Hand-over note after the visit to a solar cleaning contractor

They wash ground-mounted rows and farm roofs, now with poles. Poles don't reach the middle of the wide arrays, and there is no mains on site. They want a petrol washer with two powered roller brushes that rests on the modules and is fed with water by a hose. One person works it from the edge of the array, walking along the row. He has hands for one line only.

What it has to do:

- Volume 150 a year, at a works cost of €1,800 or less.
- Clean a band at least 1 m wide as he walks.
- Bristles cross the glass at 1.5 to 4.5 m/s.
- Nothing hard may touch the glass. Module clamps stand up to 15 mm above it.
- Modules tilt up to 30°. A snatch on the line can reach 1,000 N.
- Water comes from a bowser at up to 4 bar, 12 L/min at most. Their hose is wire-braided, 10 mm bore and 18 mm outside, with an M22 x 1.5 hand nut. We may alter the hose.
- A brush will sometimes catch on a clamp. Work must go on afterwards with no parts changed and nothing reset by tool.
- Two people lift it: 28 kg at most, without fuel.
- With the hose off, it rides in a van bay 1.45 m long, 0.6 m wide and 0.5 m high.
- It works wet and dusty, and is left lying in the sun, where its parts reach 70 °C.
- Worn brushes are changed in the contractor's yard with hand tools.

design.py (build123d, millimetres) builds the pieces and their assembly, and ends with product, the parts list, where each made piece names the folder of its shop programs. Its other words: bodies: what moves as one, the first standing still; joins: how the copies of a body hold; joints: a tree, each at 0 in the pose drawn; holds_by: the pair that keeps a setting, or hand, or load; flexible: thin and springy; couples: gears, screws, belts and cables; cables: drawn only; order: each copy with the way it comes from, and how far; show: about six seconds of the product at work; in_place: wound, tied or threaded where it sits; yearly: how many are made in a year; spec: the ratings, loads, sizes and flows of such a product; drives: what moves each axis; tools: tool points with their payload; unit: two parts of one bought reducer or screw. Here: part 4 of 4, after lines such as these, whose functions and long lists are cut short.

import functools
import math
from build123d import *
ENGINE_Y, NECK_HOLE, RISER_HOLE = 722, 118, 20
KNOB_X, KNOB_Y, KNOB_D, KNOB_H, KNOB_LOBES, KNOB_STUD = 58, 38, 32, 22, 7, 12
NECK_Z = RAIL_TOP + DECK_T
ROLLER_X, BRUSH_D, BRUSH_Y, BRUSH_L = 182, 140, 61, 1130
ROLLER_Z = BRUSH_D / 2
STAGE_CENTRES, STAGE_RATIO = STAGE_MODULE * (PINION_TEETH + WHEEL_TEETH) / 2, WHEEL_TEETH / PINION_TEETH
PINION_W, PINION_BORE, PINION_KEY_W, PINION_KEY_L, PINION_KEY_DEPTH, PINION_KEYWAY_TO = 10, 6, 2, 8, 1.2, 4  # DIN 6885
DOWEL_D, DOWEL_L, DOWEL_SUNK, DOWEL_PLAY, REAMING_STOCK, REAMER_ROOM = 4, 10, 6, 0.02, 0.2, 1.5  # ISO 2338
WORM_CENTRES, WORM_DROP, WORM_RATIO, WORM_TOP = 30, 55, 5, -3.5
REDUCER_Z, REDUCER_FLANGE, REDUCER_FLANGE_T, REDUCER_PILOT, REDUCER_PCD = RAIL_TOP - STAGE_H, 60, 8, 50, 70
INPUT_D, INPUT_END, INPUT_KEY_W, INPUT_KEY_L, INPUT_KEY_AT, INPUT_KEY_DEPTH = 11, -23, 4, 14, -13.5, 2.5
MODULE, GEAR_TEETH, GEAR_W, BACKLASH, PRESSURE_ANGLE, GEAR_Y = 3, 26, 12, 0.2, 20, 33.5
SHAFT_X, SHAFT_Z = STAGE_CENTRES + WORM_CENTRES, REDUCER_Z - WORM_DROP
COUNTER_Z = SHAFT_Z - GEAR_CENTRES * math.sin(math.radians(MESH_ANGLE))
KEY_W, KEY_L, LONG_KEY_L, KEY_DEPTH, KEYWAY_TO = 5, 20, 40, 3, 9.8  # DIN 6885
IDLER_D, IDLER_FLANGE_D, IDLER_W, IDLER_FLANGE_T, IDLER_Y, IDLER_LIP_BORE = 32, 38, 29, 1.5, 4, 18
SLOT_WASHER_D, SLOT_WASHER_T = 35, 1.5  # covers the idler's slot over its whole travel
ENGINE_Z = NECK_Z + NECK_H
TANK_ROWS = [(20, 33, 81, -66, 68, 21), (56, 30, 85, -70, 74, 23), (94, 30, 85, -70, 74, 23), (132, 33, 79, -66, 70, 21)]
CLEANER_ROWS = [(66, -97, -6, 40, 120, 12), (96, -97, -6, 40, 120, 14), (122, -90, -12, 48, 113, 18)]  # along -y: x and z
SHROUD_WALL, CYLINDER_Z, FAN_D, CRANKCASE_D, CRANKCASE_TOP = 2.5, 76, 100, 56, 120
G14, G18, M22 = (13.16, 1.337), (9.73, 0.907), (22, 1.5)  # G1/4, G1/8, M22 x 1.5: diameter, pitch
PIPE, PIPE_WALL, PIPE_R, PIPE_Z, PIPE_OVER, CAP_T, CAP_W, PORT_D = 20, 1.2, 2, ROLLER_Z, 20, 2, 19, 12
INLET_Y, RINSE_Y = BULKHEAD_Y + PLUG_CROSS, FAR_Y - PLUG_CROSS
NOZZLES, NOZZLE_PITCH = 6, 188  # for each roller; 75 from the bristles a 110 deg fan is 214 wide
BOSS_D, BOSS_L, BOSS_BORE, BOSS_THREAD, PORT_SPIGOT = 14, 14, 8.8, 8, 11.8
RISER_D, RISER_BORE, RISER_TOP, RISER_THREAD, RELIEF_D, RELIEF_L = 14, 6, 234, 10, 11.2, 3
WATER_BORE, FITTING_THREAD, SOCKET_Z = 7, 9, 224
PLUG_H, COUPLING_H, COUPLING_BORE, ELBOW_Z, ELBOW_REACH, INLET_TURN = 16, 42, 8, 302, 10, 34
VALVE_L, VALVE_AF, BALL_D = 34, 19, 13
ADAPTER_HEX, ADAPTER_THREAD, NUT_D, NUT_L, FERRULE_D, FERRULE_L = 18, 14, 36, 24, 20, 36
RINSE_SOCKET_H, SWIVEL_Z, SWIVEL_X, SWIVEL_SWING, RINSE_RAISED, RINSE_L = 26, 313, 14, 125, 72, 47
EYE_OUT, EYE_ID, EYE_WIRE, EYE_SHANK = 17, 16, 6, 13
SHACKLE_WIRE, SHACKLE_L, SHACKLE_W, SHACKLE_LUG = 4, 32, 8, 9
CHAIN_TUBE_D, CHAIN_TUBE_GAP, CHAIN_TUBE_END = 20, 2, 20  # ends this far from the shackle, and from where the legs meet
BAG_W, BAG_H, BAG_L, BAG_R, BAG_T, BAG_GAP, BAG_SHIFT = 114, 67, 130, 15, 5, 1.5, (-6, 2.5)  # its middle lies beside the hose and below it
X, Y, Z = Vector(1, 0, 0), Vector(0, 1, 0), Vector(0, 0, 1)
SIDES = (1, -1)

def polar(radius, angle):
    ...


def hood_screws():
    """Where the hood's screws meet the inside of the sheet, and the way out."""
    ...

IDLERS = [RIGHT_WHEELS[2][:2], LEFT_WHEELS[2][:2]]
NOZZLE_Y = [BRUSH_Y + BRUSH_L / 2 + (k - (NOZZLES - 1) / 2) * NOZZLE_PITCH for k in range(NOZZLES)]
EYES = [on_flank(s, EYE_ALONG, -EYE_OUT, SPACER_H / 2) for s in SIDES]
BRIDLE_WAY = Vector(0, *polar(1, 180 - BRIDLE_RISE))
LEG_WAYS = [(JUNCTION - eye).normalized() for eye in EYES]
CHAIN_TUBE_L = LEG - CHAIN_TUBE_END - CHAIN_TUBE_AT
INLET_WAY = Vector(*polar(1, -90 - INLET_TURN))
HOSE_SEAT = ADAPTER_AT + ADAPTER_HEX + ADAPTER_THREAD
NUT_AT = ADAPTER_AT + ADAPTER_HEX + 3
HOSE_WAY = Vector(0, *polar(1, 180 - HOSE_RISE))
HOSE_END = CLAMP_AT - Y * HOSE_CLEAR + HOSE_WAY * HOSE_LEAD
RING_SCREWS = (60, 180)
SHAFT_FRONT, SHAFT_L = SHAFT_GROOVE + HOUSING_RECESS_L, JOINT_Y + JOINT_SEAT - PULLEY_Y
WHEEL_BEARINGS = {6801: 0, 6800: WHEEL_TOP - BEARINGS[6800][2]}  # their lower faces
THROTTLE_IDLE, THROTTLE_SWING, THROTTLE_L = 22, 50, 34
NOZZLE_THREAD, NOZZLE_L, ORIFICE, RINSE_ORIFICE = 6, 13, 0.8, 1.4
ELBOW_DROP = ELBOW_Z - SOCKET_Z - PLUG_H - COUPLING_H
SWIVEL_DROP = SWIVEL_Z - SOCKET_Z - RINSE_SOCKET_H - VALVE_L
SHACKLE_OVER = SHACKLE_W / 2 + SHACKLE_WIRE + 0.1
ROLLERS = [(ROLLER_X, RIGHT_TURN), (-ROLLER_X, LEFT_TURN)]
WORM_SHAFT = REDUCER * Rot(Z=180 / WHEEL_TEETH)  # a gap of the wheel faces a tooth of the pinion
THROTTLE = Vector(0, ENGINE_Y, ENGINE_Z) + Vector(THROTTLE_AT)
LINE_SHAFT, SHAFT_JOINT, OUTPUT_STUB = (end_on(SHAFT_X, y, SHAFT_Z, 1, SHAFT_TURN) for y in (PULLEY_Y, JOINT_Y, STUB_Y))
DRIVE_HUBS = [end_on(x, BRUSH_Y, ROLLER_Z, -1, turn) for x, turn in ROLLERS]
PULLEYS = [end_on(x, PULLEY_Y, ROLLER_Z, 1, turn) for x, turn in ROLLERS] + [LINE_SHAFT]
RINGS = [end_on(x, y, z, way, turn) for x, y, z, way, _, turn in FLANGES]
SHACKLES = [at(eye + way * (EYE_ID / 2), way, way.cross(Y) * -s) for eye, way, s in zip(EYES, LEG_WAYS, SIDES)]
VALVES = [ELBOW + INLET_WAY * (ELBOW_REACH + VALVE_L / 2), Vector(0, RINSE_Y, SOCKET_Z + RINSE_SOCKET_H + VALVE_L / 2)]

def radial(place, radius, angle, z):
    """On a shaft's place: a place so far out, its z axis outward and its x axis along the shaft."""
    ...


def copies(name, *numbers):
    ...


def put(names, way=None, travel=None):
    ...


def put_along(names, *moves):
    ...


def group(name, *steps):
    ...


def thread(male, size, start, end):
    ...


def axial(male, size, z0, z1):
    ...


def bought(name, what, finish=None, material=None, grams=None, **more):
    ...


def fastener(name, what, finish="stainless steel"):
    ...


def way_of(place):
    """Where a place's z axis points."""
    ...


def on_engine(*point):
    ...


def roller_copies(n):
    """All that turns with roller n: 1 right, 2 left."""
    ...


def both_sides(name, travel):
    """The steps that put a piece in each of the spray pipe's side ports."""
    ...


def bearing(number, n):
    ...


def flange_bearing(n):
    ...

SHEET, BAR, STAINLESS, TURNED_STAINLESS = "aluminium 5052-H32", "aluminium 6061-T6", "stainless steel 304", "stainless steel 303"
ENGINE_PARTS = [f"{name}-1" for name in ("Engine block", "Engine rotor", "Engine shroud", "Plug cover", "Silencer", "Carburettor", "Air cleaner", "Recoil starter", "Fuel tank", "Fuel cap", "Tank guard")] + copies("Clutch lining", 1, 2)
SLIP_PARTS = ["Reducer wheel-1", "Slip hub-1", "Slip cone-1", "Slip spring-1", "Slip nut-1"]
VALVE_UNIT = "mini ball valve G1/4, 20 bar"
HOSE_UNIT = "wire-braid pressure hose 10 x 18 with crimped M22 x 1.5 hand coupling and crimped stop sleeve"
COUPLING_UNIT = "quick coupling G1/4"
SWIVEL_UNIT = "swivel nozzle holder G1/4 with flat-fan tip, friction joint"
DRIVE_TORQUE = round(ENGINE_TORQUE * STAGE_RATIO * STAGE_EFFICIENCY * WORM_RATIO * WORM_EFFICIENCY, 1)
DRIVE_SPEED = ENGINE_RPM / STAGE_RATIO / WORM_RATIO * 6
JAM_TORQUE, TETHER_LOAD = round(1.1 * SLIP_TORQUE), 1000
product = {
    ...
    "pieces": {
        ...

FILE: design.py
        **bought("Long key", f"parallel key DIN 6885 A 5 x 5 x {LONG_KEY_L}", "stainless steel", "stainless steel 316"),
        **bought("Input key", f"parallel key DIN 6885 A 4 x 4 x {INPUT_KEY_L}", "stainless steel", "stainless steel 316"),
        **bought("Pinion key", f"parallel key DIN 6885 A 2 x 2 x {PINION_KEY_L}", "stainless steel", "stainless steel 316"),
        **bought("Handle", "bridge handle, 132 mm hole pitch", "black plastic", "PA6-GF30", 70),
        **bought("Star knob", "star knob 32 with M6 x 12 stud", "black plastic", "PA6-GF30", 14, threads=[axial(True, 6, 0, -KNOB_STUD)]),
        **bought("Fan nozzle", "flat-fan nozzle G1/8, 110 deg, 0.6 L/min at 3 bar", "brass", "brass C360", threads=[axial(True, G18, 0, -NOZZLE_THREAD)]),
        **bought("Coupling plug", COUPLING_UNIT, "stainless steel", STAINLESS, threads=[axial(False, G14, 0, RISER_THREAD)]),
        **bought("Coupling body", COUPLING_UNIT, "brass", "brass C360", threads=[axial(False, G14, COUPLING_H, COUPLING_H - FITTING_THREAD)]),
        **bought("Strainer", "thimble strainer for G1/4, 80 mesh", "stainless steel", STAINLESS),
        **bought("Elbow", "elbow G1/4, both ends male", "nickel", "brass CW617N", threads=[axial(True, G14, -ELBOW_DROP, -ELBOW_DROP - FITTING_THREAD), thread(True, G14, X * ELBOW_REACH, X * (ELBOW_REACH + FITTING_THREAD))]),
        **bought("Valve body", VALVE_UNIT, "chrome", "brass CW617N", threads=[axial(False, G14, s * VALVE_L / 2, s * (VALVE_L / 2 - FITTING_THREAD)) for s in SIDES]),
        **bought("Valve lever", VALVE_UNIT, "#c8202a plastic", "PA6-GF30", 10),
        **bought("Hose adapter", "adapter G1/4 to M22 x 1.5", "brass", "brass C360", threads=[axial(True, G14, 0, -FITTING_THREAD), axial(True, M22, ADAPTER_HEX, ADAPTER_HEX + ADAPTER_THREAD)]),
        **bought("Hose nut", HOSE_UNIT, "black plastic", "PA6-GF30", 35, threads=[axial(False, M22, 0, HOSE_SEAT - NUT_AT + 3)]),
        **bought("Hose ferrule", HOSE_UNIT, "zinc steel", STAINLESS, 45),
        **bought("Hose", HOSE_UNIT, "#0a6fe0 rubber", "rubber NBR", 190),
        **bought("Hose stop", HOSE_UNIT, "stainless steel", STAINLESS),
        **bought("Hose liner", HOSE_UNIT, "stainless steel", STAINLESS),
        **bought("Rinse socket", "extension G1/4, female to male", "nickel", "brass CW617N", threads=[axial(False, G14, 0, RISER_THREAD), axial(True, G14, RINSE_SOCKET_H, RINSE_SOCKET_H + FITTING_THREAD)]),
        **bought("Swivel post", SWIVEL_UNIT, "nickel", "brass CW617N", threads=[axial(True, G14, -SWIVEL_DROP, -SWIVEL_DROP - FITTING_THREAD)]),
        **bought("Swivel arm", SWIVEL_UNIT, "black plastic", "acetal (POM)"),
        **bought("Swivel nut", SWIVEL_UNIT, "nickel", "brass CW617N"),
        **bought("Rinse tip", SWIVEL_UNIT, "#1560d0 plastic", "acetal (POM)"),
        **bought("Eye bolt", "eye bolt M6 x 13", "stainless steel", "stainless steel 316", threads=[axial(True, 6, 0, -EYE_SHANK)]),
        **bought("Shackle", "long D shackle 4 mm", "stainless steel", "stainless steel 316", threads=[thread(False, 4, (-SHACKLE_W / 2, 0, -SHACKLE_WIRE / 2), (-SHACKLE_OVER, 0, -SHACKLE_WIRE / 2))]),
        **bought("Shackle pin", "screw pin of a 4 mm shackle", "stainless steel", "stainless steel 316", threads=[axial(True, 4, -2 * SHACKLE_OVER, SHACKLE_WIRE - 2 * SHACKLE_OVER)]),
        **bought("Bridle chain", "welded two-leg bridle of 3 mm long-link chain", "zinc steel", "mild steel S235"),
        **bought("Chain tube", f"neoprene tube 12 x {CHAIN_TUBE_D}, {CHAIN_TUBE_L:.0f} long", "black rubber", "rubber CR", 80),
        **bought("Clamp bag", f"bag sewn from {BAG_T} mm neoprene sheet with fabric ply", "black rubber", "rubber CR", 300),

        **fastener("Rail screw", "ISO7380 M8x20"),
        **fastener("Deck bolt", "ISO7380 M6x40"),
        **fastener("Bulkhead screw", "ISO7380 M6x16"),
        **fastener("Cover screw", "ISO7380 M6x12"),
        **fastener("Sheet screw", "ISO7380 M5x10"),
        **fastener("Clamp screw", "ISO7380 M6x50"),
        **fastener("Throttle screw", "ISO7380 M5x16"),
        **fastener("Cap screw", "ISO4762 M6x20"),
        **fastener("Flange screw", "ISO4762 M6x16"),
        **fastener("Bearing screw", "ISO10642 M5x12"),
        **fastener("Case screw", "ISO10642 M5x30"),
        **fastener("Neck screw", "ISO4762 M5x20"),
        **fastener("Neck nut", "ISO7040 M5"),
        **fastener("Gear screw", "ISO4762 M4x16"),
        **fastener("Engine bolt", "ISO4762 M6x16"),
        **fastener("Ring set screw", "ISO4026 M4x4"),
        **fastener("Pulley set screw", "ISO4026 M5x12"),
        **fastener("Lock nut", "ISO7040 M6"),
        **fastener("Washer", "ISO7089 M6"),
        **fastener("Wide washer", "wide washer ISO 7093 for M6"),
        **fastener("Slot washer", f"mudguard washer 6.4 x {SLOT_WASHER_D} x {SLOT_WASHER_T}"),
        **fastener("Dowel", f"ISO2338 {DOWEL_D}x{DOWEL_L}"),
        **fastener("Clinch nut", "CLINCH M6"),
    },
    "bodies": {
        "frame": ["Rail-1"],
        "line shaft": ["Line shaft-1", *SLIP_PARTS, "Output stub-1", "Shaft joint-1", "Joint gaiter-1", *copies("Cross pin", 9, 10), "Long key-1", "Long key-2", "Drive gear-1", "Pulley-3",
                       "Pulley set screw-3", *copies("Inner ring 6002", 1, 2), "Shaft spacer-1", "Gear spacer-1", "Circlip 15-1", "Housing seal-1"],
        "crankshaft": ["Engine rotor-1", *copies("Clutch lining", 1, 2)],
        "clutch": ["Clutch drum-1", "Stage pinion-1", "Pinion key-1", "Circlip 6-1", "Circlip 12-1", "Inner spacer-1", *copies("Inner ring 6001", 1, 2)],
        "worm": ["Reducer worm-1", "Stage wheel-1", "Input key-1", *[f"Inner ring {number}-1" for number in WHEEL_BEARINGS]],
        "counter": ["Counter pulley-1", "Counter gear-1", "Bearing spacer-2", *copies("Gear screw", 1, 2, 3, 4), *copies("Outer ring 6001", 3, 4)],
        "right roller": roller_copies(1),
        "left roller": roller_copies(2),
        "right idler": ["Idler-1", "Circlip 22-1", *copies("Outer ring 608", 1, 2)],
        "left idler": ["Idler-2", "Circlip 22-2", *copies("Outer ring 608", 3, 4)],
        "water lever": ["Valve lever-1"],
        "rinse lever": ["Valve lever-2"],
        "rinse nozzle": ["Swivel arm-1", "Swivel nut-1", "Rinse tip-1"],
        "throttle lever": ["Throttle lever-1"],
    },
    "joins": [
        # TIG seams of the spray pipe
        *[[name, "Spray pipe-1", "weld"] for name in copies("Pipe cap", 1, 2) + copies("Riser", 1, 2) + copies("Nozzle boss", *range(1, 2 * NOZZLES + 1))],
        *[[f"Pipe bridge-{n}", f"Riser-{n}", "weld"] for n in (1, 2)],
        # TIG stitches inside the corner, 20 long at 80 pitch, to both ends of the band
        ["Case band-1", "Case cover-1", "weld"],
        # The hubs cure with both journals in V-blocks
        *[[f"{name}-{n}", f"Roller tube-{n}", "glue"] for n in (1, 2) for name in ("Drive hub", "Idle hub")],
        *[[f"Cross pin-{n}", f"Rail plug-{(n + 1) // 2}", "press"] for n in range(1, 9)],
        *[[f"Cross pin-{n}", "Shaft joint-1", "press"] for n in (9, 10)],
        *[[f"Dowel-{n}", "Gear case-1", "press"] for n in (1, 2)],
        ["Bulkhead tape-1", "Bulkhead-1", "glue"],
        *[[f"Clinch nut-{n}", "Hood-1" if n < 3 else "Bulkhead-1", "press"] for n in range(1, 7)],
        *[[f"Spring pin-{2 * n - k}", f"{name}-{n}", "press"] for n in (1, 2) for k, name in ((1, "Drive hub"), (0, "Idle hub"))],
        # The V-rings are stretched over their collars
        *[[f"Splash ring-{2 * n - k}", f"{name}-{n}", "press"] for n in (1, 2) for k, name in ((1, "Drive hub"), (0, "Idle hub"))],
        ["Housing seal-1", "Line shaft-1", "press"],
        *[[f"Inner ring 6002-{n}", "Line shaft-1", "press"] for n in (1, 2)],
        *[[f"Inner ring {number}-1", "Stage wheel-1", "press"] for number in WHEEL_BEARINGS],
        *[[f"Outer ring 6001-{n}", "Counter pulley-1", "press"] for n in (3, 4)],
        *[[f"Inner ring 6001-{n}", "Clutch drum-1", "press"] for n in (1, 2)],
        *[[f"Outer ring 608-{n}", f"Idler-{(n + 1) // 2}", "press"] for n in (1, 2, 3, 4)],
        ["Circlip 28-1", "Neck-1", "snap"], ["Circlip 12-1", "Clutch drum-1", "snap"], ["Circlip 6-1", "Clutch drum-1", "snap"], ["Circlip 12-2", "Counter pin-1", "snap"],
        ["Circlip 15-1", "Line shaft-1", "snap"], ["Circlip 32-1", "Shaft housing-1", "snap"],
        *[[f"Circlip {size}-{n}", f"{name}-{n}", "snap"] for n in (1, 2) for size, name in ((8, "Idler pin"), (22, "Idler"))],
        *[[f"Shackle-{n}", "Bridle chain-1", "linked"] for n in (1, 2)],
        *[[f"Clamp half-{n}", "Hose-1", "clamp"] for n in (1, 2)],
        ["Hose stop-1", "Hose-1", "crimp"], ["Hose liner-1", "Hose-1", "crimp"],
        # The tubes are stretched over the chain, and the bag's floor over the hose
        *[[f"Chain tube-{n}", "Bridle chain-1", "press"] for n in (1, 2)], ["Clamp bag-1", "Hose-1", "press"],
    ],
    # The engine turns anticlockwise as seen on its clutch. The spur stage and the left-hand worm then turn the line shaft clockwise as seen from the hose,
    # and both rollers sweep inward, so that their spray stays under the hood.
    "joints": [
        {"name": "line shaft", "type": "hinge", "on": "frame", "moves": "line shaft", "at": [SHAFT_X, ENGINE_Y, SHAFT_Z], "axis": [0, 1, 0]},
        {"name": "worm", "type": "hinge", "on": "frame", "moves": "worm", "at": [STAGE_CENTRES, ENGINE_Y, REDUCER_Z], "axis": [0, 0, -1]},
        {"name": "clutch", "type": "hinge", "on": "frame", "moves": "clutch", "at": [0, ENGINE_Y, NECK_Z], "axis": [0, 0, -1]},
        {"name": "crankshaft", "type": "hinge", "on": "frame", "moves": "crankshaft", "at": [0, ENGINE_Y, ENGINE_Z], "axis": [0, 0, -1]},
        {"name": "counter", "type": "hinge", "on": "frame", "moves": "counter", "at": [0, GEAR_Y, COUNTER_Z], "axis": [0, 1, 0]},
        *[{"name": f"{side} roller", "type": "hinge", "on": "frame", "moves": f"{side} roller", "at": [x, BRUSH_Y + BRUSH_L / 2, ROLLER_Z], "axis": [0, 1, 0]} for side, (x, _) in zip(("right", "left"), ROLLERS)],
        *[{"name": f"{side} idler", "type": "hinge", "on": "frame", "moves": f"{side} idler", "at": [x, IDLER_Y + IDLER_W / 2, z], "axis": [0, 1, 0]} for side, (x, z) in zip(("right", "left"), IDLERS)],
        {"name": "water valve", "type": "hinge", "on": "frame", "moves": "water lever", "at": list(VALVES[0]), "axis": [0, 0, 1], "range": [0, 90], "holds_by": ["Valve lever-1", "Valve body-1"]},
        {"name": "rinse valve", "type": "hinge", "on": "frame", "moves": "rinse lever", "at": list(VALVES[1]), "axis": [0, -1, 0], "range": [0, 90], "holds_by": ["Valve lever-2", "Valve body-2"]},
        {"name": "rinse swivel", "type": "hinge", "on": "frame", "moves": "rinse nozzle", "at": [SWIVEL_X, RINSE_Y, SWIVEL_Z], "axis": [1, 0, 0], "range": [90 - SWIVEL_SWING - RINSE_RAISED, 90 + SWIVEL_SWING - RINSE_RAISED], "holds_by": ["Swivel arm-1", "Swivel post-1"]},
        {"name": "throttle", "type": "hinge", "on": "frame", "moves": "throttle lever", "at": list(THROTTLE), "axis": [0, -1, 0], "range": [0, THROTTLE_SWING], "holds_by": ["Throttle lever-1", "Throttle body-1"]},
    ],
    "couples": [
        {"follows": "worm", "drive": "line shaft", "ratio": -WORM_RATIO, "between": ["Reducer worm-1", "Reducer wheel-1"], "unit": True},
        {"follows": "clutch", "drive": "worm", "ratio": -STAGE_RATIO, "between": ["Stage pinion-1", "Stage wheel-1"]},
        {"follows": "crankshaft", "drive": "clutch", "ratio": 1, "between": ["Clutch lining-1", "Clutch drum-1"], "friction": True},
        {"follows": "counter", "drive": "line shaft", "ratio": -1, "between": ["Counter gear-1", "Drive gear-1"]},
        {"follows": "right roller", "drive": "line shaft", "ratio": 1, "between": ["Pulley-1", "Pulley-3"], "belt": "Right belt-1"},
        {"follows": "left roller", "drive": "counter", "ratio": 1, "between": ["Pulley-2", "Counter pulley-1"], "belt": "Left belt-1"},
        {"follows": "right idler", "drive": "line shaft", "between": ["Idler-1", "Pulley-3"], "belt": "Right belt-1", "crossed": True},
        {"follows": "left idler", "drive": "counter", "between": ["Idler-2", "Counter pulley-1"], "belt": "Left belt-1", "crossed": True},
    ],
    # One engine turns both rollers. Scrubbing takes about 4 N m of this torque; a roller that is slowly stalled takes all of it.
    # In a sudden jam the flywheel would give three times as much: the reducer's hub slips, under JAM_TORQUE, until the engine is dragged down and its clutch lets go.
    "drives": [{"joint": "line shaft", "by": ["Engine block-1", "Engine rotor-1"], "rated": DRIVE_TORQUE, "peak": DRIVE_TORQUE, "speed": DRIVE_SPEED, "brake": False}],
    "tools": [{"on": f"Brush-{n + 1}", "at": [x, BRUSH_Y + BRUSH_L / 2, ROLLER_Z], "payload_kg": 0} for n, (x, _) in enumerate(ROLLERS)],
    # Supply: 0.5 L of petrol, and the flywheel magneto's primary, about 200 V in pulses under 1 A. There is no battery, board, brake, encoder or sensor.
    # The magneto feeds the plug by the ignition lead. The stop button shorts its primary to the crankcase by the stop lead and the earth lead;
    # the engine stops and the clutch lets go. The throttle lever pulls the carburettor open by the Bowden cable.
    "cables": [
        {"d": 5, "finish": "black rubber", "through": [["frame", list(THROTTLE + Vector(0, -8, -13)), [-0.2, -0.3, -1]], ["frame", on_engine(74, -44, 5), [-1, -0.8, 0]], ["frame", on_engine(20, -72, 6), [-1, -0.3, 0]],
                                                        ["frame", on_engine(-48, -88, 10), [-1, -0.1, 0.2]], ["frame", on_engine(-76, -90, CLEANER_ROWS[0][3]), [-0.3, 0, 1]]]},
        *[{"d": 2, "finish": "black plastic", "through": [["frame", list(THROTTLE + Vector(x + 2, -16, -4)), [0, -1, -0.3]], ["frame", on_engine(98 + x, -42, 22), [-0.5, -0.5, -1]], ["frame", on_engine(72, -48 - x, 11), [-1, -0.3, 0]],
                                                 ["frame", on_engine(36, -60 - x, 13), [-1, -0.1, 0.2]], ["frame", on_engine(*polar(FAN_D / 2, -78 - 3 * x), 28), [-0.2, 1, 0.4]]]} for x in (-2, 2)],  # stop lead, earth lead
        {"d": 5, "finish": "black rubber", "through": [["frame", on_engine(*polar(FAN_D / 2, 200), 32), [-1, -0.1, 0]], ["frame", on_engine(-95, -22, 36), [-1, 0, 0.3]],
                                                        ["frame", on_engine(-120, -22, CYLINDER_Z - 6), [0, 0, 1]]]},  # ignition lead
        *[{"d": 4, "finish": "black rubber", "through": [["frame", on_engine(TANK_ROWS[1][1], -45, z), [-1, 0, 0]], ["frame", on_engine(-36, -45, z), [-1, 0, 0]]]} for z in (70, 80)],  # fuel feed and return
    ],
    "order": [
        put(copies("Rail", 1, 2)),
        put(copies("Rail plug", 1, 2), -Y, 70), put(copies("Rail plug", 3, 4), Y, 70), put(copies("Cross pin", 1, 2, 5, 6), X, 30), put(copies("Cross pin", 3, 4, 7, 8), -X, 30),
        put("Deck-1", Z, 20), put(copies("Deck bolt", 1, 2, 3, 4), Z, 50), put(copies("Crush sleeve", 1, 2, 3, 4), -Z, 40),
        put(copies("Washer", 1, 2, 3, 4), -Z, 20), put(copies("Lock nut", 1, 2, 3, 4), -Z, 20),
        group("keyed wheel", put("Stage wheel-1"), put(bearing(6801, 1), -Z, 30), put(bearing(6800, 1), Z, 10), put("Input key-1", way_of(radial(WORM_SHAFT, 0, 0, 0)), 10)),
        group("dowelled case", put("Gear case-1"), put(copies("Dowel", 1, 2), Z, 15)),
        group("gearbox", put(["Reducer case-1", "Reducer worm-1", *SLIP_PARTS]), put("@dowelled case", Z, 10), put("@keyed wheel", Z, 50)),
        put("@gearbox", -Z, 40), put(copies("Case screw", 1, 2, 3, 4), Z, 35),
        group("spray bar", put("Spray pipe-1"), put("Pipe cap-1", -Y, 10), put("Pipe cap-2", Y, 10), *both_sides("Nozzle boss", 10),
              put(copies("Riser", 1, 2), Z, 10), put(copies("Pipe bridge", 1, 2), Z, 70), *both_sides("Fan nozzle", 12)),
        put("@spray bar", -Z, 140), put(copies("Cap screw", 9, 10, 11, 12), -Z, 25),
        # The bearings are pressed onto the shaft by their inner rings; the housing then slides over them from the joint's end
        group("keyed shaft", put("Line shaft-1"), put("Circlip 15-1", -Y, 110), put(bearing(6002, 2), -Y, 110), put("Shaft spacer-1", -Y, 100), put(bearing(6002, 1), -Y, 65),
              put("Shaft housing-1", Y, SHAFT_L), put("Circlip 32-1", -Y, 55), put("Housing seal-1", Y, SHAFT_L), put(["Shaft joint-1", "Joint gaiter-1"], Y, 20), put("Output stub-1", Y, 20),
              put(["Cross pin-9", "Cross pin-10", "Long key-2"], way_of(radial(LINE_SHAFT, 0, 0, 0)), 30)),
        put("@keyed shaft", -Y, 760),
        *[group(f"idler {n}", put(f"Idler-{n}"), put(bearing(608, 2 * n - 1), -Y, 25), put(bearing(608, 2 * n), -Y, 20), put(f"Circlip 22-{n}", -Y, 12),
                put(f"Idler pin-{n}", Y, 30), put(f"Circlip 8-{n}", -Y, 12)) for n in (1, 2)],
        group("dressed bulkhead", put("Bulkhead-1"), put(copies("Clinch nut", 3, 4, 5, 6), Y, 10), put(flange_bearing(1), -Y, 20), put(flange_bearing(2), -Y, 20),
              put(copies("Flange screw", 1, 2, 3, 4), -Y, 25), put("Bulkhead tape-1", Z, 10),
              put(copies("Case spacer", 1, 2, 3, 4) + copies("Band spacer", 1, 2), -Y, 20), put("Counter pin-1", -Y, 20), put("@idler 1", -Y, 20), put("@idler 2", -Y, 20),
              put(copies("Slot washer", 1, 2) + ["Wide washer-1"], Y, 10), put(copies("Bulkhead screw", *range(1, 9)) + ["Cover screw-1"], Y, 20)),
        put("@dressed bulkhead", -Y, 80), put(copies("Rail screw", 1, 2) + copies("Bearing screw", 1, 2, 3, 4), -Y, 70), put("Gear spacer-1", -Y, 55),
        # A worn brush comes off the same way: the far plate is taken off and one pin driven out
        *[group(f"roller {n}", put(f"Roller tube-{n}"), put(f"Drive hub-{n}", -Y, 50), put(f"Idle hub-{n}", Y, 50), put(f"Spring pin-{2 * n - 1}", way_of(radial(place, 0, 0, 0)), 60),
                put(f"Brush-{n}", Y, BRUSH_L + 50), put(f"Spring pin-{2 * n}", way_of(radial(place, 0, 0, 0)), 110),
                put(f"Splash ring-{2 * n - 1}", -Y, 60), put(f"Splash ring-{2 * n}", Y, 40)) for n, place in enumerate(DRIVE_HUBS, 1)],
        put("@roller 1", Y, 70), put("@roller 2", Y, 70),
        group("far end", put("Far plate-1"), put(flange_bearing(3), Y, 20), put(flange_bearing(4), Y, 20), put("Handle-2", Y, 20), put(copies("Hood cleat", 1, 2, 3, 4), -Y, 20),
              put(copies("Cap screw", 3, 4, 5, 6, 7, 8) + copies("Sheet screw", 9, 10, 11, 12), Y, 45), put(copies("Lock nut", 7, 8, 9, 10, 11, 12), -Y, 20)),
        put("@far end", Y, 60), put(copies("Rail screw", 3, 4), Y, 30),
        *[put(f"Ring set screw-{2 * n + k + 1}", way_of(radial(place, 0, a, 0)), 6) for n, place in enumerate(RINGS) for k, a in enumerate(RING_SCREWS)],
        *[put(name, way_of(radial(place, 0, 0, 0)), 8) for name, place in zip(("Key-1", "Key-2", "Long key-1"), PULLEYS)], put("Drive gear-1", -Y, 60),
        group("counter wheel", put("Counter pulley-1"), put(bearing(6001, 3), Y, 35), put("Bearing spacer-2", Y, 25), put(bearing(6001, 4), Y, 20), put("Counter gear-1", Y, 10), put(copies("Gear screw", 1, 2, 3, 4), Y, 25)),
        put("@counter wheel", -Y, 55), put("Circlip 12-2", -Y, 10),
        *[step for n, place in enumerate(PULLEYS, 1) for step in (put(f"Pulley-{n}", -Y, 40), put(f"Pulley set screw-{n}", way_of(radial(place, 0, 90, 0)), 19))],
        # The belts go on with the idlers raised in their slots, which are then pushed down to 150 N a span and clamped
        {"put": ["Right belt-1"], "in_place": "threaded"}, {"put": ["Left belt-1"], "in_place": "threaded"},
        group("near end", put("Case cover-1"), put("Case band-1", Y, 10), put("Handle-1", -Y, 20), put(copies("Cap screw", 1, 2), -Y, 45), put(copies("Lock nut", 5, 6), Y, 20)),
        put("@near end", -Y, 55), put(copies("Cover screw", 2, 3, 4, 5, 6) + copies("Eye bolt", 1, 2), -Y, 20),
        group("hood with nuts", put("Hood-1"), put(copies("Clinch nut", 1, 2), -Z, 10)),
        put("@hood with nuts", Z, 140), *[put(f"Sheet screw-{n}", out, 15) for n, (_, out) in enumerate(hood_screws(), 1)],
        put("Lid gasket-1", Z, 20), put("Lid-1", Z, 20), put(copies("Star knob", 1, 2), Z, 20),
        # Each bearing is pressed onto the drum by its inner ring, and slides in the neck
        group("power head", put("Neck-1"), put(copies("Neck screw", 1, 2, 3, 4), Z, 60), put(bearing(6001, 1), -Z, 50), put("Clutch drum-1", Z, 75), put("Inner spacer-1", -Z, 55),
              put("Bearing spacer-1", -Z, 55), put(bearing(6001, 2), -Z, 45), put("Circlip 12-1", -Z, 40), put("Circlip 28-1", -Z, 40), put("Pinion key-1", X, 10), put("Stage pinion-1", -Z, 15), put("Circlip 6-1", -Z, 10),
              put(ENGINE_PARTS, Z, 40), put(copies("Engine bolt", 1, 2, 3, 4), -Z, 60)),
        put("@power head", Z, 45), put(copies("Neck nut", 1, 2, 3, 4), -Z, 15),
        put(["Throttle body-1", "Throttle lever-1", "Stop button-1"], X, 20), put(copies("Throttle screw", 1, 2), X, 25),
        # Each open shackle is hooked through the chain's end link and then pinned through its eye
        *[put(f"Shackle-{n}", way, 25) for n, way in enumerate(LEG_WAYS, 1)], {"put": ["Bridle chain-1"], "in_place": "threaded"},
        *[{"put": [f"Chain tube-{n}"], "in_place": "threaded"} for n in (1, 2)],
        *[put(f"Shackle pin-{n}", Plane(place).x_dir, 20) for n, place in enumerate(SHACKLES, 1)],
        put("Tow plate-1", X, 10), put("Tow pin-1", -X, 25), put("Lock nut-15", X, 15),
        put(["Coupling plug-1", "Coupling body-1"], Z, 20), put("Strainer-1", Z, 30), put("Elbow-1", Z, 20),
        put(["Valve body-1", "Valve lever-1"], INLET_WAY, 20), put("Hose adapter-1", INLET_WAY, 20), put(["Hose nut-1", "Hose ferrule-1", "Hose-1", "Hose stop-1", "Hose liner-1"], INLET_WAY, 20),
        put("Rinse socket-1", Z, 20), put(["Valve body-2", "Valve lever-2"], Z, 20), put(["Swivel post-1", "Swivel arm-1", "Swivel nut-1", "Rinse tip-1"], Z, 20),
        put_along("Clamp half-1", Y * -26, X * 30), put("Clamp half-2", -X, 20), put(copies("Clamp screw", 1, 2), X, 55), put(copies("Washer", 5, 6), -X, 20), put(copies("Lock nut", 13, 14), -X, 20),
        # The bag waits on the hose, on the operator's side, and is then drawn over the clamp
        {"put": ["Clamp bag-1"], "in_place": "threaded"},
    ],
    "show": [
        {"move": {"rinse swivel": -80, "water valve": 90}, "seconds": 0.6},
        {"move": {"water valve": 0, "rinse valve": 90}, "seconds": 0.8},
        {"move": {"throttle": THROTTLE_SWING}, "seconds": 0.5},
        {"move": {"line shaft": 1440}, "seconds": 3.6, "steady": True},
        {"move": {"throttle": 0, "rinse valve": 0, "rinse swivel": 0}, "seconds": 0.6},
    ],
    "spec": {
        "grams": 24800,
        "size": [2 * ROLLER_X + BRUSH_D, None, None],
        "loads": [{"on": f"Eye bolt-{n + 1}", "newtons": round(TETHER_LOAD / 2 / way.dot(BRIDLE_WAY)), "way": list(way), "at": list(p)} for n, (p, way) in enumerate(zip(EYES, LEG_WAYS))]
                 + [{"joint": "line shaft", "newton_metres": JAM_TORQUE}, {"in": "Spray pipe-1", "bar": 4}],
        "flows": [{"of": "water", "bar": 4, "in": list(HOSE_END - HOSE_WAY * 3), "out": [PIPE / 2 + BOSS_L + 8, NOZZLE_Y[0], PIPE_Z],
                   "open": {"water valve": 0}, "shut": {"water valve": 90}, "bore": 1}],
    },
}
